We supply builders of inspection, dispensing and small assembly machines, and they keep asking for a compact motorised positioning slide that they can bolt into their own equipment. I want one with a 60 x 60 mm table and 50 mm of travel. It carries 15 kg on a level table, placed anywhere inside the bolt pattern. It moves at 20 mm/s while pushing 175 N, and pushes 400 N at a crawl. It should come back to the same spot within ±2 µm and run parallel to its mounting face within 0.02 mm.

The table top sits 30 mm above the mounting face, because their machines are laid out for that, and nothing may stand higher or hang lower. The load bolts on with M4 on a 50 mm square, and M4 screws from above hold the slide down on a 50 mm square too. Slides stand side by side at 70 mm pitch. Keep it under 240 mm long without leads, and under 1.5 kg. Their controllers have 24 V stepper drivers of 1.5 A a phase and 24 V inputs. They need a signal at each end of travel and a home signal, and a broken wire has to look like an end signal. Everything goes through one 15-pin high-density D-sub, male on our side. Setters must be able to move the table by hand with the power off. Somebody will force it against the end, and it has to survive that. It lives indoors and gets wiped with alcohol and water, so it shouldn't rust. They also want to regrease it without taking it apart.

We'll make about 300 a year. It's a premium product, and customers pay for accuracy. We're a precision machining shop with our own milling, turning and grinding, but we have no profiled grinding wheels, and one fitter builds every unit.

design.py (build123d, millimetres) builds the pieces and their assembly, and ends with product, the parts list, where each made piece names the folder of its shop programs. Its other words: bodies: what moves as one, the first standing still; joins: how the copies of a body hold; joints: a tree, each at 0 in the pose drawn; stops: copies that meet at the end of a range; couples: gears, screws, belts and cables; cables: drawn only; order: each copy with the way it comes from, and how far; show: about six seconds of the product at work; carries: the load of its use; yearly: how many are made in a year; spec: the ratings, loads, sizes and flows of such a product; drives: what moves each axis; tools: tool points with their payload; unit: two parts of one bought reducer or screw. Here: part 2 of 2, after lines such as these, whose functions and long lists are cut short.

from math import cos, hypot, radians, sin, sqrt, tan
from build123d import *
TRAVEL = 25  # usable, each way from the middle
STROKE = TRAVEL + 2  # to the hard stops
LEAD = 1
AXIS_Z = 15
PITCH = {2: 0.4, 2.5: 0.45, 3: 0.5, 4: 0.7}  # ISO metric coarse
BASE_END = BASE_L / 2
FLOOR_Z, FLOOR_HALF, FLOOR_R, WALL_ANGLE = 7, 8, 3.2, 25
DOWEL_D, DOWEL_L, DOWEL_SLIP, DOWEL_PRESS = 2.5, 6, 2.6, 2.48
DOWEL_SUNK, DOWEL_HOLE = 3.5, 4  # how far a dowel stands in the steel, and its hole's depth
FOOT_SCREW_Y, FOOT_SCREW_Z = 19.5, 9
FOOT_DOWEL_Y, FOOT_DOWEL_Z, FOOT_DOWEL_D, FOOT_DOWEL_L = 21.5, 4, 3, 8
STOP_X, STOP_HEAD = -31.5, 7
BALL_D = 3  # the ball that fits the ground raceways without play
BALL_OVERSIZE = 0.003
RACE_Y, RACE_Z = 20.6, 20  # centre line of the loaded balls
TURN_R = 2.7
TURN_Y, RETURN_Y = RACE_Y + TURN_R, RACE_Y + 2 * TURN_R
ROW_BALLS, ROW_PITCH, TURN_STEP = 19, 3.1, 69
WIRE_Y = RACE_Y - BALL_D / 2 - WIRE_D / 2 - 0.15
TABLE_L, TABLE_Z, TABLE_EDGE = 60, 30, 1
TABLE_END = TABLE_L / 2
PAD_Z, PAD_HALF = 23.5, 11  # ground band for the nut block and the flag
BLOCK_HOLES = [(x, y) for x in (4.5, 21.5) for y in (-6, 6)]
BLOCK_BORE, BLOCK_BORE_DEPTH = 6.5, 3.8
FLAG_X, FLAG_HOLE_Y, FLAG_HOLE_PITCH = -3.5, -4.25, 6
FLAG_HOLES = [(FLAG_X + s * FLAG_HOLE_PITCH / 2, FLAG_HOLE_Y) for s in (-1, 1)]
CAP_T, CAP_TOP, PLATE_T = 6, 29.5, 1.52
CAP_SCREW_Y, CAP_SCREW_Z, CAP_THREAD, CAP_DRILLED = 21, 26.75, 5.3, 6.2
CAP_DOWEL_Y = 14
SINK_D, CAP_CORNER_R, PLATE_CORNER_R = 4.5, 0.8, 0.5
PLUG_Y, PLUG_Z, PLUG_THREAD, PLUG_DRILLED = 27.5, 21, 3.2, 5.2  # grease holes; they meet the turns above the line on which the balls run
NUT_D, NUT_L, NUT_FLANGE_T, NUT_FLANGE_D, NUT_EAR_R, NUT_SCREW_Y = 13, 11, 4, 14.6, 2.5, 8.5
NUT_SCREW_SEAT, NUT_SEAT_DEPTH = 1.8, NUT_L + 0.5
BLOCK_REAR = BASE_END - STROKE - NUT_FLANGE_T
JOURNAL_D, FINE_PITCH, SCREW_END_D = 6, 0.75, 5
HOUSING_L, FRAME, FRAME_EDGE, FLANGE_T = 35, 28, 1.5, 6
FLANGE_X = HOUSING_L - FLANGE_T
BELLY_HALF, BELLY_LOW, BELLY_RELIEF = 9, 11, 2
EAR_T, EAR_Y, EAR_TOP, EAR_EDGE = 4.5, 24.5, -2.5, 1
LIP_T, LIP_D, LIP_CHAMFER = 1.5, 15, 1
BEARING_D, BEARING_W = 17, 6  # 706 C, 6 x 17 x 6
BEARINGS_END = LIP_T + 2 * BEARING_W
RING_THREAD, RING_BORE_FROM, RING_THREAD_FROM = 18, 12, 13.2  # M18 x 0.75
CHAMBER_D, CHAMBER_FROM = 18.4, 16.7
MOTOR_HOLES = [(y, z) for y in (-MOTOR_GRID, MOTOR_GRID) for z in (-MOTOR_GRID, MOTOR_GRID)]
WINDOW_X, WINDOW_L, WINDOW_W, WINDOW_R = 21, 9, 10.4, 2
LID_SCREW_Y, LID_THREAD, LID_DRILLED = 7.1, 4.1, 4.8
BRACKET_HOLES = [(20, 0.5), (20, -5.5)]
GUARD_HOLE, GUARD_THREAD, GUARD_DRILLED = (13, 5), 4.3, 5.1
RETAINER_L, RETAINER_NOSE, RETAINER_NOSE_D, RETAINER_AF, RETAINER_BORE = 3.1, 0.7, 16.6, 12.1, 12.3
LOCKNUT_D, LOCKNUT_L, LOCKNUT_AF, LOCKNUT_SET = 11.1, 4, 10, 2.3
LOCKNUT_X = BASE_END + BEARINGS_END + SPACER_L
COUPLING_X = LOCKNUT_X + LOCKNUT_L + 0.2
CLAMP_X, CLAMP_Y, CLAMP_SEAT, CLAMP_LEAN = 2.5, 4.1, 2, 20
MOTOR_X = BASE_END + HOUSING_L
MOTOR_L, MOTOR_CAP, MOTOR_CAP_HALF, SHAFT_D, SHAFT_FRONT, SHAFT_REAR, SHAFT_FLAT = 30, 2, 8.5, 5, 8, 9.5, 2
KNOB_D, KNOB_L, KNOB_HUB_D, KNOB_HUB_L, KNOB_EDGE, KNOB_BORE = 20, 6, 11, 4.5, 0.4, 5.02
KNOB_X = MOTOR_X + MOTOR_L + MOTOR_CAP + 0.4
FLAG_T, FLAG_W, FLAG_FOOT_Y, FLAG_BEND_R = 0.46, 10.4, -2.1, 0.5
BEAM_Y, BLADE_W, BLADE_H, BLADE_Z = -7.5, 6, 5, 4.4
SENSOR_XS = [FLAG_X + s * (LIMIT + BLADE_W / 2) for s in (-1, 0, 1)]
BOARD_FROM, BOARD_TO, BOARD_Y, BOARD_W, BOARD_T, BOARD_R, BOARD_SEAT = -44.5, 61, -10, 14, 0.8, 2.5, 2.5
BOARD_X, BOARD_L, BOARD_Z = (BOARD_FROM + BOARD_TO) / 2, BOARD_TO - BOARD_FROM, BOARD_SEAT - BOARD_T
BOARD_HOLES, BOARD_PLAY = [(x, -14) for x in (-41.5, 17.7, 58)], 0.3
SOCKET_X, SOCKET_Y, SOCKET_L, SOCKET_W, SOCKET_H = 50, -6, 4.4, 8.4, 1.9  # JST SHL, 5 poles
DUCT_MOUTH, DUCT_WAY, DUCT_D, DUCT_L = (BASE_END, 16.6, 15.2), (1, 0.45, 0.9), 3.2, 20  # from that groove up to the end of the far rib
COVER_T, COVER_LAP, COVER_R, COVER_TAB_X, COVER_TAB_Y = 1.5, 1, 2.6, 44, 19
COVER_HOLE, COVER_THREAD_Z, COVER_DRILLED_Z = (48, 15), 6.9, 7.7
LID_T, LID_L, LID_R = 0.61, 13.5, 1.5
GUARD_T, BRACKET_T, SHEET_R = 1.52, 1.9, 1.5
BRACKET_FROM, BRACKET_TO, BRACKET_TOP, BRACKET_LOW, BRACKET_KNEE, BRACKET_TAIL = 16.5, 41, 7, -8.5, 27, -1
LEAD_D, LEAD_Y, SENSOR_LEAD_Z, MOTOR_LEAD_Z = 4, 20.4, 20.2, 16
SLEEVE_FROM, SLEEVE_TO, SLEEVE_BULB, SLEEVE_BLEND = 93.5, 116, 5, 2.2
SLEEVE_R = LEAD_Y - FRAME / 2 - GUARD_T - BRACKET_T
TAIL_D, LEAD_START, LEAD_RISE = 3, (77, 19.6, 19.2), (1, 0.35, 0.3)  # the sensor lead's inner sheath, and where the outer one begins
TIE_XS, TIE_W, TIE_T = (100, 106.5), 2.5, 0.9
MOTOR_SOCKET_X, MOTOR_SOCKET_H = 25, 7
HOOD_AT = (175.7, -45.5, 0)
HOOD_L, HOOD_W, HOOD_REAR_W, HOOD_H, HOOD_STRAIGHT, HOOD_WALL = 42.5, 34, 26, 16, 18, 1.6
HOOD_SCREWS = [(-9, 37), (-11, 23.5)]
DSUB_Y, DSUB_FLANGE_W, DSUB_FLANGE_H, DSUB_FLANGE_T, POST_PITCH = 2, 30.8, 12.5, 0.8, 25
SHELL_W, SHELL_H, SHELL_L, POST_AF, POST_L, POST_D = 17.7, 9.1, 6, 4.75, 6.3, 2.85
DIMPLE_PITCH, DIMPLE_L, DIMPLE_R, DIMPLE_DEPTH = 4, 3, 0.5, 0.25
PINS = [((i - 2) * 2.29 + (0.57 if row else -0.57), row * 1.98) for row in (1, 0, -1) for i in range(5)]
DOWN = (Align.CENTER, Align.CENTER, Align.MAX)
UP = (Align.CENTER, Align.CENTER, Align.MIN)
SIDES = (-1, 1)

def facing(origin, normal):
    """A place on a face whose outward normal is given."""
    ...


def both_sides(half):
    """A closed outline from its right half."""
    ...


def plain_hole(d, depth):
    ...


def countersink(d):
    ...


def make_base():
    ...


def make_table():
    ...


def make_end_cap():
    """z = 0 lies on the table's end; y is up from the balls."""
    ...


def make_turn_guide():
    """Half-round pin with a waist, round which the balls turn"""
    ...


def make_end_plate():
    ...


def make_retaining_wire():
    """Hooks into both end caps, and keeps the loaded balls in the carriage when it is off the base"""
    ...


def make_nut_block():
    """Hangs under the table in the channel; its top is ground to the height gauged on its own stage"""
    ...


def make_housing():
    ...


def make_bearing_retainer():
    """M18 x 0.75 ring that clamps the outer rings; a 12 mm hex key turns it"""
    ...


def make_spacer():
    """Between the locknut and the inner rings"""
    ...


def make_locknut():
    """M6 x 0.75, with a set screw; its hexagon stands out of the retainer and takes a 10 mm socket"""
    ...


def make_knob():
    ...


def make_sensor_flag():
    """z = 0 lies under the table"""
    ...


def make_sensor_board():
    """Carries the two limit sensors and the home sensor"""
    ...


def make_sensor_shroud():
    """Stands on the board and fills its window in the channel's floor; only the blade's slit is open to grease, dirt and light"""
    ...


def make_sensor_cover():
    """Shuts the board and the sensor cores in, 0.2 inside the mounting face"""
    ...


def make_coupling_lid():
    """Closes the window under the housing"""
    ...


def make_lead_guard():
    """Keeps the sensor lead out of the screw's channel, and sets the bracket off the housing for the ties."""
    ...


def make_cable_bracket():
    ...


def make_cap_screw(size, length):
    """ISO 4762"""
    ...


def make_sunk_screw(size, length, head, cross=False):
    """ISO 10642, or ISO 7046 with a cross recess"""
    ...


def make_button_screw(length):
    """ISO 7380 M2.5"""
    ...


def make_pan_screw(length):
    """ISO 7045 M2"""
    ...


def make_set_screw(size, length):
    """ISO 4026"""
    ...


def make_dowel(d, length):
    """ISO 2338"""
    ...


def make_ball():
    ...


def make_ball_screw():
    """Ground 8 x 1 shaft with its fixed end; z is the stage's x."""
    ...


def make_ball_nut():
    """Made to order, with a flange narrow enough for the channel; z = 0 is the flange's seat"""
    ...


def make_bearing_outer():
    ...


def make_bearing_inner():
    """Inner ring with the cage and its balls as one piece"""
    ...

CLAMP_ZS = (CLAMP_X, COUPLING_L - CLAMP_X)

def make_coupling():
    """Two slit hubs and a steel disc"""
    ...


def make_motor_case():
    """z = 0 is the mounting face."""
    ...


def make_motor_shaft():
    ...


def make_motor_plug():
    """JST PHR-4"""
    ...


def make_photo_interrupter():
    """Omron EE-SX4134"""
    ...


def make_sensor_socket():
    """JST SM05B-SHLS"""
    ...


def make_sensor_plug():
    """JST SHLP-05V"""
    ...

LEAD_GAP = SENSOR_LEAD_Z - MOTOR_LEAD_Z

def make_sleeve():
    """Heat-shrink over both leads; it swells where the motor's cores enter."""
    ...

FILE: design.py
def make_cable_tie():
    """Drawn tight round the sleeve and the bracket's tail."""
    middle = (SENSOR_LEAD_Z + MOTOR_LEAD_Z) / 2 - AXIS_Z
    with BuildPart() as tie:
        with BuildSketch() as band:
            SlotCenterToCenter(LEAD_GAP, 2 * SLEEVE_R, rotation=90)
            with Locations((-SLEEVE_R - BRACKET_T / 2, (BRACKET_TOP + BRACKET_TAIL) / 2 - middle)):
                Rectangle(BRACKET_T, BRACKET_TOP - BRACKET_TAIL)
            inside = make_hull()
            offset(amount=TIE_T)
            with Locations((0, -LEAD_GAP / 2 - SLEEVE_R - TIE_T - 0.8)):
                RectangleRounded(4, 2.6, 0.5)
            add(inside, mode=Mode.SUBTRACT)
        extrude(amount=TIE_W / 2, both=True)
    return tie.part


def hood_outline():
    with BuildSketch() as outline:
        with BuildLine():
            rear, side = (HOOD_REAR_W / 2, HOOD_L), (HOOD_W / 2, HOOD_STRAIGHT)
            Polyline((0, 0), (HOOD_W / 2, 0), side)
            RadiusArc(side, rear, 130)
            Line(rear, (0, HOOD_L))
            mirror(about=Plane.YZ)
        make_face()
        fillet(outline.vertices().group_by(Axis.Y)[-1].filter_by(lambda v: abs(v.X) > 1), 2)
    return outline.sketch


def d_shape(width, height, radius):
    with BuildSketch() as shape:
        lean = height / 2 * tan(radians(10))
        Polygon(*both_sides([(width / 2 - lean, -height / 2), (width / 2 + lean, height / 2)]), align=None)
        fillet(shape.vertices(), radius)
    return shape.sketch


def make_hood_half(side):
    """side 1 is the top half, -1 the bottom one; z = 0 is their seam."""
    high = HOOD_H / 2
    with BuildPart() as hood:
        extrude(hood_outline(), high, dir=(0, 0, side))
        fillet(hood.faces().sort_by(Axis.Z)[-1 if side > 0 else 0].edges(), 0.7)
        chamfer(hood.faces().sort_by(Axis.Z)[0 if side > 0 else -1].edges(), 0.25)
        with BuildSketch():
            add(hood_outline())
            offset(amount=-HOOD_WALL)
            with Locations(*HOOD_SCREWS):
                Circle(3, mode=Mode.SUBTRACT)
            with Locations((0, 0), (0, HOOD_L)):
                Rectangle(HOOD_W, 9, mode=Mode.SUBTRACT)
        extrude(amount=side * (high - HOOD_WALL), mode=Mode.SUBTRACT)
        # Jaws that grip the leads
        with BuildSketch(Plane.XZ.offset(-HOOD_L)):
            SlotCenterToCenter(LEAD_GAP, LEAD_D, rotation=90)
        extrude(amount=6, mode=Mode.SUBTRACT)
        # Slot for the insert's flange, and openings for its shell and posts
        with Locations((0, DSUB_Y + DSUB_FLANGE_T / 2, 0)):
            Box(HOOD_W, DSUB_FLANGE_T, DSUB_FLANGE_H + 0.1, mode=Mode.SUBTRACT)
        with Locations((0, DSUB_Y / 2, 0)):
            Box(HOOD_W, DSUB_Y, 7, mode=Mode.SUBTRACT)
        with Locations((0, 3, 0)):
            Box(20, 6, 11, mode=Mode.SUBTRACT)
        with Locations((0, DSUB_Y + 2, 0)):
            Box(HOOD_W - 2 * HOOD_WALL, 4, 6, mode=Mode.SUBTRACT)
        with Locations(*[(x, y, high if side > 0 else 0) for x, y in HOOD_SCREWS]):
            if side > 0:
                plain_hole(2.7, high)
                countersink(5.3)
            else:
                plain_hole(2.5, high - 1)
    return hood.part


def make_dsub_insert():
    """z = 0 is the flange's front; the pins point along +z."""
    with BuildPart() as insert:
        with BuildSketch():
            RectangleRounded(DSUB_FLANGE_W, DSUB_FLANGE_H, 1)
        extrude(amount=-DSUB_FLANGE_T)
        extrude(d_shape(SHELL_W - 0.8, SHELL_H, 2.4), SHELL_L, dir=(0, 0, 1))
        extrude(d_shape(SHELL_W - 1.8, SHELL_H - 1, 1.9), SHELL_L, dir=(0, 0, 1), mode=Mode.SUBTRACT)
        extrude(d_shape(SHELL_W, SHELL_H + 1.2, 2.6), 4.5, dir=(0, 0, -1))
        # Earthing dimples in the shell
        with Locations((0, 0, SHELL_L - 0.5)), GridLocations(DIMPLE_PITCH, SHELL_H + 2 * (DIMPLE_R - DIMPLE_DEPTH), 3, 2):
            Cylinder(DIMPLE_R, DIMPLE_L, align=DOWN, mode=Mode.SUBTRACT)
        with Locations(*PINS):
            Cylinder(0.38, SHELL_L - 0.7, align=UP)
            Cylinder(0.55, 7.5, align=DOWN)
        with Locations(*[(s * POST_PITCH / 2, 0) for s in SIDES]):
            Cylinder(2.3, 3.2, align=DOWN)
            plain_hole(POST_D, 3.2)
    return insert.part


def make_jack_post():
    """4-40 UNC, male and female"""
    with BuildPart() as post:
        with BuildSketch():
            RegularPolygon(POST_AF / 2, 6, major_radius=False)
        extrude(amount=POST_L)
        Cylinder(POST_D / 2, 3.2, align=DOWN)
        with Locations((0, 0, POST_L)):
            plain_hole(2.3, 4.5)
    return post.part


# Places
def along_axis(x, y=0, z=0):
    """A piece whose z points toward the motor and whose y is up, from the screw's axis."""
    return Plane((x, y, AXIS_Z + z), x_dir=(0, 1, 0), z_dir=(1, 0, 0)).location


def on_table_end(e, out=0, y=0, z=RACE_Z):
    return Plane((e * (TABLE_END + out), y, z), x_dir=(0, e, 0), z_dir=(e, 0, 0)).location


def on_far_side(out):
    return Plane((BASE_END, FRAME / 2 + out, AXIS_Z), x_dir=(1, 0, 0), z_dir=(0, -1, 0)).location


def in_hood(x, y, z):
    return (HOOD_AT[0] + x, HOOD_AT[1] + y, HOOD_H / 2 + z)


def on_dsub(x):
    return Plane(in_hood(x, DSUB_Y, 0), x_dir=(1, 0, 0), z_dir=(0, -1, 0)).location


ROW_XS = [(i - (ROW_BALLS - 1) / 2) * ROW_PITCH for i in range(ROW_BALLS)]
RETURN_BALLS = [(x, s * RETURN_Y, RACE_Z) for s in SIDES for x in ROW_XS]
LOADED_BALLS = [(x, s * RACE_Y, RACE_Z) for s in SIDES for x in ROW_XS]
TURNING_BALLS = [(e * (TABLE_END + TURN_R * cos(radians(a))), s * (TURN_Y + TURN_R * sin(radians(a))), RACE_Z)
                 for e in SIDES for s in SIDES for a in (-TURN_STEP, TURN_STEP, 0)]
COVER_Z = BOARD_Z - COVER_T
LID_Z = AXIS_Z - BELLY_LOW - LID_T
LEADS_Z = (SENSOR_LEAD_Z + MOTOR_LEAD_Z) / 2
MOTOR_PLUG_AT = (MOTOR_X + MOTOR_SOCKET_X, FRAME / 2 + 2.5, AXIS_Z - MOTOR_SOCKET_H / 2)
SENSOR_PLUG_AT = (SOCKET_X, SOCKET_Y + SOCKET_L / 2, BOARD_SEAT + SOCKET_H / 2)

if __name__ == "__main__":
    end_cap, end_plate, turn_guide, wire = make_end_cap(), make_end_plate(), make_turn_guide(), make_retaining_wire()
    ball, dowel, sensor, tie, post = make_ball(), make_dowel(DOWEL_D, DOWEL_L), make_photo_interrupter(), make_cable_tie(), make_jack_post()
    bearing_outer, bearing_inner = make_bearing_outer(), make_bearing_inner()
    m2x4, m2x5, m2x6, m25x10 = make_cap_screw(2, 4), make_cap_screw(2, 5), make_cap_screw(2, 6), make_cap_screw(2.5, 10)
    m3x6, m3x10, pan_screw, button_screw = make_cap_screw(3, 6), make_cap_screw(3, 10), make_pan_screw(4), make_button_screw(8)
    end_screw, hood_screw = make_sunk_screw(2, 12, SINK_D - 0.02), make_sunk_screw(2.5, 14, 4.7, cross=True)
    foot_dowel, cover_screw = make_dowel(FOOT_DOWEL_D, FOOT_DOWEL_L), make_sunk_screw(2, 6, SINK_D - 0.02)
    on_coupling = along_axis(COUPLING_X) * Rot(0, 0, -CLAMP_LEAN)
    back_to_back = [along_axis(BASE_END + LIP_T), facing((BASE_END + BEARINGS_END, 0, AXIS_Z), (-1, 0, 0))]
    assembly = Compound(children=[
        Location() * make_base(),  # Base-1
        Location((STOP_X, 0, FLOOR_Z)) * make_cap_screw(4, 6),  # Stop screw-1
        Location() * make_table(),  # Table-1
        *[Location(at) * ball for at in RETURN_BALLS + LOADED_BALLS + TURNING_BALLS],  # Ball
        *[on_table_end(e, y=s * TURN_Y) * turn_guide for e in SIDES for s in SIDES],  # Turn guide
        *[on_table_end(e) * end_cap for e in SIDES],  # End cap
        *[on_table_end(e, -DOWEL_SUNK, s * CAP_DOWEL_Y, CAP_SCREW_Z) * dowel for e in SIDES for s in SIDES],  # Cap dowel
        *[Location((0, s * WIRE_Y, RACE_Z), (0, 0, 90 - 90 * s)) * wire for s in SIDES],  # Retaining wire
        *[on_table_end(e, CAP_T) * end_plate for e in SIDES],  # End plate
        *[on_table_end(e, CAP_T + PLATE_T - 0.01, s * CAP_SCREW_Y, CAP_SCREW_Z) * end_screw for e in SIDES for s in SIDES],  # End screw
        *[on_table_end(e, CAP_T + PLATE_T, s * PLUG_Y, PLUG_Z) * m2x4 for e in SIDES for s in SIDES],  # Grease plug
        Location((FLAG_X, 0, PAD_Z)) * make_sensor_flag(),  # Sensor flag-1
        *[facing((x, y, PAD_Z - FLAG_T), (0, 0, -1)) * m2x4 for x, y in FLAG_HOLES],  # Flag screw
        Location((0, 0, AXIS_Z)) * make_nut_block(),  # Nut block-1
        *[Location((x, y, TABLE_Z - BLOCK_BORE_DEPTH)) * m3x6 for x, y in BLOCK_HOLES],  # Block screw
        along_axis(BLOCK_REAR) * make_ball_nut(),  # Ball nut-1
        *[along_axis(BLOCK_REAR + NUT_SCREW_SEAT, s * NUT_SCREW_Y) * m2x6 for s in SIDES],  # Nut screw
        along_axis(0) * make_ball_screw(),  # Ball screw-1
        Location((BASE_END, 0, AXIS_Z)) * make_housing(),  # Housing-1
        *[along_axis(BASE_END - DOWEL_SUNK, s * FOOT_DOWEL_Y, FOOT_DOWEL_Z - AXIS_Z) * foot_dowel for s in SIDES],  # Housing dowel
        *[along_axis(BASE_END + EAR_T, s * FOOT_SCREW_Y, FOOT_SCREW_Z - AXIS_Z) * m3x10 for s in SIDES],  # Housing screw
        *[place * bearing_outer for place in back_to_back],  # Bearing outer ring
        *[place * bearing_inner for place in back_to_back],  # Bearing inner ring
        along_axis(BASE_END + BEARINGS_END) * make_bearing_retainer(),  # Bearing retainer-1
        along_axis(BASE_END + BEARINGS_END) * make_spacer(),  # Spacer-1
        along_axis(LOCKNUT_X) * make_locknut(),  # Locknut-1
        facing((LOCKNUT_X + LOCKNUT_SET, 0, AXIS_Z - LOCKNUT_AF / 2), (0, 0, -1)) * make_set_screw(2, 2),  # Locknut set screw-1
        on_coupling * make_coupling(),  # Coupling-1
        *[on_coupling * facing((CLAMP_Y, -CLAMP_SEAT, z), (0, -1, 0)) * m2x5 for z in CLAMP_ZS],  # Coupling screw
        along_axis(MOTOR_X) * make_motor_case(),  # Motor case-1
        along_axis(MOTOR_X) * make_motor_shaft(),  # Motor shaft-1
        *[facing((BASE_END + FLANGE_X, y, AXIS_Z + z), (-1, 0, 0)) * m25x10 for y, z in MOTOR_HOLES],  # Motor screw
        Location(MOTOR_PLUG_AT) * make_motor_plug(),  # Motor plug-1
        along_axis(KNOB_X) * make_knob(),  # Knob-1
        Location((KNOB_X + KNOB_HUB_L / 2, 0, AXIS_Z + SHAFT_FLAT + 3)) * make_set_screw(2.5, 3),  # Knob set screw-1
        Location((BASE_END + WINDOW_X, 0, LID_Z)) * make_coupling_lid(),  # Coupling lid-1
        *[facing((BASE_END + WINDOW_X, s * LID_SCREW_Y, LID_Z), (0, 0, -1)) * pan_screw for s in SIDES],  # Lid screw
        Location((BOARD_X, BOARD_Y, BOARD_Z)) * make_sensor_board(),  # Sensor board-1
        *[Location((x, BEAM_Y, BOARD_SEAT)) * sensor for x in SENSOR_XS],  # Photo interrupter
        Location((SOCKET_X, SOCKET_Y, BOARD_SEAT)) * make_sensor_socket(),  # Sensor socket-1
        Location(SENSOR_PLUG_AT) * make_sensor_plug(),  # Sensor plug-1
        Location((FLAG_X, BEAM_Y, BOARD_SEAT)) * make_sensor_shroud(),  # Sensor shroud-1
        Location((0, 0, COVER_Z)) * make_sensor_cover(),  # Sensor cover-1
        *[facing((x, y, COVER_Z + 0.01), (0, 0, -1)) * cover_screw for x, y in [*BOARD_HOLES, COVER_HOLE]],  # Board screw
        on_far_side(GUARD_T) * make_lead_guard(),  # Lead guard-1
        facing((BASE_END + GUARD_HOLE[0], FRAME / 2 + GUARD_T, AXIS_Z + GUARD_HOLE[1]), (0, 1, 0)) * make_cap_screw(3, 5),  # Guard screw-1
        on_far_side(GUARD_T + BRACKET_T) * make_cable_bracket(),  # Cable bracket-1
        *[facing((BASE_END + x, FRAME / 2 + GUARD_T + BRACKET_T, AXIS_Z + z), (0, 1, 0)) * button_screw for x, z in BRACKET_HOLES],  # Bracket screw
        along_axis(SLEEVE_FROM, LEAD_Y, LEADS_Z - AXIS_Z) * make_sleeve(),  # Sleeve-1
        *[along_axis(x, LEAD_Y, LEADS_Z - AXIS_Z) * tie for x in TIE_XS],  # Cable tie
        Location(in_hood(0, 0, 0)) * make_hood_half(-1),  # Hood bottom-1
        Location(in_hood(0, 0, 0)) * make_hood_half(1),  # Hood top-1
        *[Location(in_hood(x, y, HOOD_H / 2 - 0.3)) * hood_screw for x, y in HOOD_SCREWS],  # Hood screw
        on_dsub(0) * make_dsub_insert(),  # Plug insert-1
        *[on_dsub(s * POST_PITCH / 2) * post for s in SIDES],  # Jack post
    ])


def copies(name, first, last=None):
    """Name-1 to Name-first, or Name-first to Name-last."""
    return [f"{name}-{i}" for i in (range(first, last + 1) if last else range(1, first + 1))]


def put(names, way=None, travel=20, **more):
    return {"put": [names] if isinstance(names, str) else names, **({"from": way, "travel": travel} if way else {}), **more}


def thread(male, d, pitch, start, end):
    return {"male": male, "d": d, "pitch": pitch, "from": list(start), "to": list(end)}


def made(folder, material, finish, **more):
    return {"folder": folder, "material": material, "finish": finish, **more}


def bought(name, material, finish, grams, **more):
    return {"bought": name, "material": material, "finish": finish, "grams": grams, **more}


def standard(name):
    return {"bought": name, "finish": "stainless steel"}


def cable(d, finish, *points):
    return {"d": d, "finish": finish, "through": [["frame", list(at), list(way)] for at, way in points]}


X, Y, Z, NX, NY, NZ = [1, 0, 0], [0, 1, 0], [0, 0, 1], [-1, 0, 0], [0, -1, 0], [0, 0, -1]
HARD, STAINLESS, TURNED, ALUMINIUM, ACETAL = "stainless steel 420", "stainless steel 304", "stainless steel 303", "aluminium 6061-T6", "acetal (POM)"
SPRING_WIRE = "stainless spring steel 301"
BALL_SCREW = "ground ball screw 8 x 1, C3, with preloaded flange nut, stainless"
BEARING = "angular contact ball bearing 706 C, 6 x 17 x 6, matched pair, stainless"
MOTOR = "stepper motor NEMA 11, 28 x 32, 2-phase 1.8 deg, 1.5 A, 1 mH, 0.095 N m, double shaft, ordered with a stainless shaft, 8 mm long in front, and threads 5 deep"
HOOD = "D-sub hood, shell size E, with cable clamp"
N = ROW_BALLS
TO_CLAMP = [0, -sin(radians(CLAMP_LEAN)), -cos(radians(CLAMP_LEAN))]


def lead(z, start):
    """A sheathed lead through the sleeve and round the motor into the hood."""
    dz = z - LEADS_Z
    return [*start, ((SLEEVE_TO, LEAD_Y, z), X), ((146, 24.5, 14.3 + dz), (1, 0.15, -0.2)), ((168, 19.5, 10 + dz), (0.75, -0.65, -0.15)),
            (in_hood(0, HOOD_L + 1, dz), NY), (in_hood(0, HOOD_L - 14, dz), NY)]


def in_duct(depth):
    """A point on the duct's axis, so far in from its mouth."""
    return tuple(round(at - depth * way / hypot(*DUCT_WAY), 2) for at, way in zip(DUCT_MOUTH, DUCT_WAY))


TAIL_START = in_duct(DUCT_L - 2)


def sensor_core(i):
    """From the board's plug along the groove under the cover into the sensor lead."""
    k, (px, py, pz), (x, y, z) = i - 2, SENSOR_PLUG_AT, TAIL_START
    a, b = 0.85 * sin(radians(36 * k)), 0.85 * cos(radians(72 * k))
    return [((px + k, py + 1.2, pz), Y), ((px + 0.3 + 0.85 * k, 4 - 0.2 * k, pz), (0.25, 1, 0)), ((x + 0.4 * a - 0.6 * b, y - 0.9 * a - 0.3 * b, z + 0.75 * b), DUCT_WAY)]


def motor_core(i):
    """From the motor's plug forward, and back into the motor lead."""
    a, b = 1.1 * (i % 2) - 0.55, 1.1 * (i // 2) - 0.55
    x, y, z = MOTOR_PLUG_AT
    return [((x + 2 * (1.5 - i), y, z - 1.8), NZ), ((x - 10, y + 0.6 + a, 4 + b), NX), ((SLEEVE_FROM + 1, LEAD_Y + 0.2 + a, 5.8 + b), NX),
            ((89.4 + b, LEAD_Y + 0.2 + a, 10.9), Z), ((SLEEVE_FROM + 1, LEAD_Y + a, MOTOR_LEAD_Z - b), X)]


def load_balls(side):
    """Each ball is pressed past the wire at the middle of its raceway and rolled round to its place, the farthest first."""
    def step(number, *stations):
        stations += ((0, RACE_Y),)
        moves = [[round(b[0] - a[0], 3), round(side * (b[1] - a[1]), 3), 0] for a, b in zip(stations, stations[1:]) if a != b]
        return put(f"Ball-{number}", path=[*moves, [0, -12 * side, -7]])

    def turn(end, start):
        angles = [start, *[a for a in range(60, -91, -30) if a < start]]
        return [(end * (TABLE_END + TURN_R * cos(radians(a))), TURN_Y + TURN_R * sin(radians(a))) for a in angles]

    half, row = side > 0, sorted(range(N), key=lambda i: abs(ROW_XS[i]))
    return [*[step(half * N + i + 1, (ROW_XS[i], RETURN_Y), *turn(1 if ROW_XS[i] > 0 else -1, 90)) for i in row],
            *[step(4 * N + 6 * (e > 0) + 3 * half + k, *turn(e, a)) for e in SIDES for k, a in ((2, TURN_STEP), (3, 0), (1, -TURN_STEP))],
            *[step((2 + half) * N + i + 1, (ROW_XS[i], RACE_Y)) for i in reversed(row)]]


def hood_core(pin, dz):
    """From the end of a lead's sheath to a solder cup."""
    x, z = PINS[pin - 1]
    return [(in_hood(x / 5, HOOD_L - 14, dz + z / 4), NY), (in_hood(x, DSUB_Y + 7.5, z), NY)]


SENSOR_COLOURS = ["brown", "blue", "white", "grey", "yellow"]
MOTOR_COLOURS = ["black", "green", "red", "blue"]

product = {
    "name": "Motorized linear stage, 60 x 60 table, 50 mm travel",
    "yearly": 300,
    "pieces": {
        "Base": made("base", HARD, "polished stainless steel"),
        "Table": made("table", HARD, "stainless steel"),
        "End cap": made("end_cap", ACETAL, "#cfd1d2 plastic"),
        "Turn guide": made("turn_guide", ACETAL, "#cfd1d2 plastic"),
        "End plate": made("end_plate", STAINLESS, "stainless steel"),
        "Retaining wire": made("retaining_wire", SPRING_WIRE, "stainless steel", flexible=True),
        "Nut block": made("nut_block", TURNED, "stainless steel"),
        "Housing": made("housing", ALUMINIUM, "aluminium", threads=[thread(False, RING_THREAD, FINE_PITCH, (CHAMBER_FROM, 0, 0), (RING_THREAD_FROM, 0, 0))]),
        "Bearing retainer": made("bearing_retainer", TURNED, "stainless steel", threads=[thread(True, RING_THREAD, FINE_PITCH, (0, 0, RETAINER_L), (0, 0, RETAINER_NOSE))]),
        "Spacer": made("spacer", TURNED, "stainless steel"),
        "Locknut": made("locknut", TURNED, "stainless steel"),
        "Knob": made("knob", ALUMINIUM, "black anodised"),
        "Sensor flag": made("sensor_flag", STAINLESS, "stainless steel"),
        "Sensor board": made("sensor_board", "FR4", "green"),
        "Sensor shroud": made("sensor_shroud", ACETAL, "black plastic"),
        "Sensor cover": made("sensor_cover", ACETAL, "black plastic"),
        "Coupling lid": made("coupling_lid", STAINLESS, "stainless steel"),
        "Lead guard": made("lead_guard", STAINLESS, "stainless steel"),
        "Cable bracket": made("cable_bracket", STAINLESS, "stainless steel"),
        "Ball": standard(f"BALL {BALL_D + BALL_OVERSIZE:g} G5"),
        "Stop screw": {"bought": "ISO4762 M4x6 12.9", "finish": "nickel"},
        "Cap dowel": standard("ISO2338 2.5x6"),
        "Housing dowel": standard("ISO2338 3x8"),
        "End screw": standard("ISO10642 M2x12"),
        "Grease plug": standard("ISO4762 M2x4"),
        "Flag screw": standard("ISO4762 M2x4"),
        "Block screw": standard("ISO4762 M3x6"),
        "Nut screw": standard("ISO4762 M2x6"),
        "Housing screw": {"bought": "ISO4762 M3x10 12.9", "finish": "nickel"},
        "Locknut set screw": standard("ISO4026 M2x2"),
        "Coupling screw": standard("ISO4762 M2x5"),
        "Motor screw": standard("ISO4762 M2.5x10"),
        "Knob set screw": standard("ISO4026 M2.5x3"),
        "Lid screw": standard("ISO7045 M2x4"),
        "Board screw": standard("ISO10642 M2x6"),
        "Guard screw": standard("ISO4762 M3x5"),
        "Bracket screw": standard("ISO7380 M2.5x8"),
        "Ball screw": bought(BALL_SCREW, HARD, "polished stainless steel", 41, threads=[thread(True, JOURNAL_D, FINE_PITCH, (0, 0, LOCKNUT_X + LOCKNUT_L), (0, 0, LOCKNUT_X - 1.5))]),
        "Ball nut": bought(BALL_SCREW, HARD, "stainless steel", 13),
        "Bearing outer ring": bought(BEARING, HARD, "stainless steel", 3),
        "Bearing inner ring": bought(BEARING, HARD, "polished stainless steel", 3),
        "Coupling": bought("clamping disc coupling 13 x 13.5, bores 5 and 5, rated 0.35 N m, peak 0.7 N m", ALUMINIUM, "aluminium", 4,
                           threads=[thread(False, 2, PITCH[2], (CLAMP_Y, 0.25, z), (CLAMP_Y, 4.2, z)) for z in CLAMP_ZS]),
        "Motor case": bought(MOTOR, "steel", "#1c1c1e paint", 102, threads=[thread(False, 2.5, PITCH[2.5], (y, z, 0), (y, z, 5)) for y, z in MOTOR_HOLES]),
        "Motor shaft": bought(MOTOR, TURNED, "stainless steel", 8),
        "Motor plug": bought("keyed plug JST PHR-4, 2 A", "PA6", "white plastic", 0.3),
        "Photo interrupter": bought("slotted photo-interrupter EE-SX4134, photo-IC with hysteresis, 5 V", "PC", "black plastic", 0.1),
        "Sensor socket": bought("keyed socket JST SM05B-SHLS, 1 A", "PA6", "ivory plastic", 0.1),
        "Sensor plug": bought("keyed plug JST SHLP-05V, 1 A", "PA6", "white plastic", 0.1),
        "Sleeve": bought("heat-shrink sleeve 12/4, adhesive lined", "TPE", "black rubber", 0.6),
        "Cable tie": bought("cable tie 2.5 x 100", "PA6", "black plastic", 0.1),
        "Hood bottom": bought(HOOD, "ABS", "#1c1c1e plastic", 5, threads=[thread(False, 2.5, PITCH[2.5], (x, y, 0), (x, y, 1 - HOOD_H / 2)) for x, y in HOOD_SCREWS]),
        "Hood top": bought(HOOD, "ABS", "#1c1c1e plastic", 5),
        "Hood screw": bought("ISO 7046 countersunk cross screw M2.5 x 14", "steel", "nickel", 0.5, threads=[thread(True, 2.5, PITCH[2.5], (0, 0, -1.1), (0, 0, -14))]),
        "Plug insert": bought("D-sub plug DE-15 male, solder cups, 3 A a pin", "steel", "nickel", 6, inside="black plastic",
                              threads=[thread(False, POST_D, 0.635, (s * POST_PITCH / 2, 0, 0), (s * POST_PITCH / 2, 0, -3.2)) for s in SIDES]),
        "Jack post": bought("D-sub jack post 4-40 UNC", "brass", "nickel", 0.9, threads=[thread(True, POST_D, 0.635, (0, 0, 0), (0, 0, -3.2))]),
    },
    "bodies": {
        "frame": ["Base-1"],
        "carriage": ["Table-1", *copies("Ball", 4 * N + 12), *copies("Turn guide", 4), *copies("End cap", 2), *copies("Cap dowel", 4), *copies("Retaining wire", 2),
                     *copies("End plate", 2), *copies("End screw", 4), *copies("Grease plug", 4), "Sensor flag-1", *copies("Flag screw", 2),
                     "Nut block-1", *copies("Block screw", 4), "Ball nut-1", *copies("Nut screw", 2)],
        "spindle": ["Ball screw-1", *copies("Bearing inner ring", 2), "Spacer-1", "Locknut-1", "Locknut set screw-1", "Coupling-1", *copies("Coupling screw", 2),
                    "Motor shaft-1", "Knob-1", "Knob set screw-1"],
    },
    # Thread locker secures the retainer, the stop screw, the set screws and all screws of the carriage but the grease plugs; it is not listed
    "joins": [
        *[[f"Cap dowel-{i}", f"End cap-{(i + 1) // 2}", "press"] for i in range(1, 5)],
        *[[name, "Housing-1", "press"] for name in copies("Housing dowel", 2)],
        ["Coupling-1", "Ball screw-1", "clamp"],
        ["Coupling-1", "Motor shaft-1", "clamp"],
        *[[name, "Sensor board-1", "solder"] for name in [*copies("Photo interrupter", 3), "Sensor socket-1"]],
        # Both plugs are held by friction ramps and pull out by hand
        ["Sensor plug-1", "Sensor socket-1", "press"],
        ["Motor plug-1", "Motor case-1", "press"],
        *[[name, other, "tie"] for name in copies("Cable tie", 2) for other in ("Sleeve-1", "Cable bracket-1")],
    ],
    "joints": [
        {"name": "x", "type": "slide", "on": "frame", "moves": "carriage", "at": [0, 0, RACE_Z], "axis": X, "range": [-STROKE, STROKE]},
        {"name": "screw", "type": "hinge", "on": "frame", "moves": "spindle", "at": [BASE_END + LIP_T + BEARING_W, 0, AXIS_Z], "axis": X},
    ],
    # Both stops bear 0.3 N m at the knob (1.65 kN), and so do the coupling and the housing's ears.
    "stops": [{"joint": "x", "at": -STROKE, "between": ["Nut block-1", "Stop screw-1"]}, {"joint": "x", "at": STROKE, "between": ["Ball nut-1", "Housing-1"]}],
    "couples": [{"follows": "screw", "drive": "x", "ratio": -360 / LEAD, "between": ["Ball screw-1", "Ball nut-1"], "unit": True}],
    # Through a 1 mm lead at 90%, with 0.008 N m for the drag of nut and bearings, 175 N take 0.039 N m: 60% of the 0.065 that the motor
    # pulls at 1200 rpm on 24 V. 400 N take 0.079 N m, of the 0.085 that it pulls at a crawl.
    # Nothing holds an upright load when the power is off, and the table closes on the housing: the machine that takes the stage guards it.
    "drives": [{"joint": "x", "by": ["Motor case-1", "Motor shaft-1"], "rated": 175, "peak": 400, "speed": 20}],
    "tools": [{"on": "Table-1", "at": [0, 0, TABLE_Z], "payload_kg": 15}],
    "carries": [{"on": ["Table-1"], "newtons": 147}],

    # Supply rails, both from the outside controller through the D-sub; its stop button cuts the motor driver's supply.
    #   Motor: 24 V microstepping driver, 1.5 A a phase; pins 11 to 14 (A+, A-, B+, B-), motor lead 4 x 0.14 mm2, JST PH plug on the motor.
    #   Sensors: 24 V, 30 mA, pins 1 (+) and 2 (0 V), sensor lead 5 x 0.08 mm2, JST SHL plug on the board, which makes 5 V of it.
    #   Minus limit, home and plus limit: sinking outputs (open drain, clamped at 33 V), 8 mA, to the controller's inputs on pins 3 to 5; open when shaded or when a wire breaks.
    #   There is no brake, encoder or fan.
    "cables": [
        cable(TAIL_D, "black rubber", (TAIL_START, DUCT_WAY), (in_duct(-1), DUCT_WAY), (LEAD_START, LEAD_RISE)),
        cable(LEAD_D, "black rubber", *lead(SENSOR_LEAD_Z, [(LEAD_START, LEAD_RISE), ((84, LEAD_Y + 0.4, SENSOR_LEAD_Z), X), ((SLEEVE_FROM, LEAD_Y, SENSOR_LEAD_Z), X)])),
        cable(LEAD_D, "black rubber", *lead(MOTOR_LEAD_Z, [((SLEEVE_FROM + 1, LEAD_Y, MOTOR_LEAD_Z), X)])),
        *[cable(0.65, f"{colour} plastic", *sensor_core(i)) for i, colour in enumerate(reversed(SENSOR_COLOURS))],
        *[cable(1, f"{colour} plastic", *motor_core(i)) for i, colour in enumerate(MOTOR_COLOURS)],
        *[cable(0.65, f"{colour} plastic", *hood_core(1 + i, LEAD_GAP / 2)) for i, colour in enumerate(SENSOR_COLOURS)],
        *[cable(1, f"{colour} plastic", *hood_core(11 + i, -LEAD_GAP / 2)) for i, colour in enumerate(MOTOR_COLOURS)],
    ],
    # The sensor lead is fed up through its duct before the board goes in, and the leads are wired before the hood is shut; cables have no step
    "order": [
        put("Base-1"),
        put("Stop screw-1", Z),
        {"group": "carriage", "steps": [
            put("Table-1"),
            # Each cap lies face up with its guides set in grease, and the table is lowered on to it.
            *[step for e, (out, inward) in enumerate(((NX, X), (X, NX))) for step in (
                {"group": f"cap {e + 1}", "steps": [put(f"End cap-{e + 1}"), put(copies("Cap dowel", 2 * e + 1, 2 * e + 2), inward),
                                                    put(copies("Turn guide", 2 * e + 1, 2 * e + 2), inward)]},
                put(f"@cap {e + 1}", out))],
            # Each wire bows a little as its hooks are sprung over the caps.
            put("Retaining wire-1", Y, 10),
            put("Retaining wire-2", NY, 10),
            put("End plate-1", NX), put(copies("End screw", 2), NX),
            put("End plate-2", X), put(copies("End screw", 3, 4), X),
            # The raceways have been gauged against those of the base, and the class of the balls chosen.
            *load_balls(-1), *load_balls(1),
            put(copies("Grease plug", 1, 2), NX), put(copies("Grease plug", 3, 4), X)]},
        put("@carriage", NX, 115),
        put("Sensor flag-1", NZ, 30),
        put(copies("Flag screw", 2), NZ, 30),
        {"group": "board", "steps": [put("Sensor board-1"), put(copies("Photo interrupter", 3), Z), put("Sensor socket-1", Z), put("Sensor plug-1", Y),
                                     put("Sensor shroud-1", Z)]},
        put("@board", NZ),
        put("Sensor cover-1", NZ),
        put(copies("Board screw", 4), NZ),
        # The bare housing is tried on its dowels, the height from its bore to the table's pad is gauged, and the nut block is ground to it within 0.005.
        {"group": "drive", "steps": [
            put("Housing-1"),
            put(copies("Housing dowel", 2), NX),
            put(["Bearing outer ring-1", "Bearing inner ring-1"], X, 40),
            put(["Bearing outer ring-2", "Bearing inner ring-2"], X, 40),
            put("Bearing retainer-1", X, 30),
            {"group": "screw", "steps": [put(["Ball screw-1", "Ball nut-1"]), put("Nut block-1", NX, 70), put(copies("Nut screw", 2), X, 60)]},
            put("@screw", NX, 35),
            put("Spacer-1", X, 30),
            # The locknut goes on with its set screw in it, which is then tightened through the window.
            {"group": "locknut", "steps": [put("Locknut-1"), put("Locknut set screw-1", NZ)]},
            put("@locknut", X, 30),
            {"group": "motor", "steps": [put(["Motor case-1", "Motor shaft-1"]), put("Coupling-1", NX), put("Coupling screw-2", TO_CLAMP),
                                         put("Knob-1", X), put("Knob set screw-1", Z)]},
            put("@motor", X, 25),
            put(["Motor screw-1", "Motor screw-3"], path=[[-10.5, 0, 0], [0, 0, -15]]),
            put(["Motor screw-2", "Motor screw-4"], NX, 35),
            put("Coupling screw-1", TO_CLAMP),
            put("Coupling lid-1", NZ),
            put(copies("Lid screw", 2), NZ)]},
        put("@drive", X, 100),
        put(copies("Housing screw", 2), X),
        # The block's screws are drawn tight with the table at the motor end, where the ball screw centres the block sideways.
        put(copies("Block screw", 4), Z),
        put("Lead guard-1", Y), put("Guard screw-1", Y),
        put("Cable bracket-1", Y), put(copies("Bracket screw", 2), Y),
        put("Motor plug-1", NZ, 6),
        put("Sleeve-1", Y),
        put(copies("Cable tie", 2), in_place="tied"),
        {"group": "plug", "steps": [put("Hood bottom-1"), put("Plug insert-1", Z), put(copies("Jack post", 2), NY), put("Hood top-1", Z), put(copies("Hood screw", 2), Z)]},
        put("@plug", Z),
    ],
    "show": [{"move": {"x": x}, "seconds": seconds, "steady": True} for x, seconds in ((-TRAVEL, 1.5), (TRAVEL, 3), (0, 1.5))],
    "spec": {"size": [None, None, TABLE_Z], "grams": 1300, "volts": 24,
             "mates": [["Housing-1", "NEMA 11"], ["Table-1", "holes 50"], ["Base-1", "holes 50"]],
             "loads": [{"on": "Table-1", "newtons": 147, "way": NZ}, {"joint": "screw", "newton_metres": 0.3}],  # the rated load, and fingers on the knob
             "work": [{"drive": "x", "by": "motor", "out": "x", "travel": 2 * STROKE, "newtons": 147, "rated": 175}]},
}
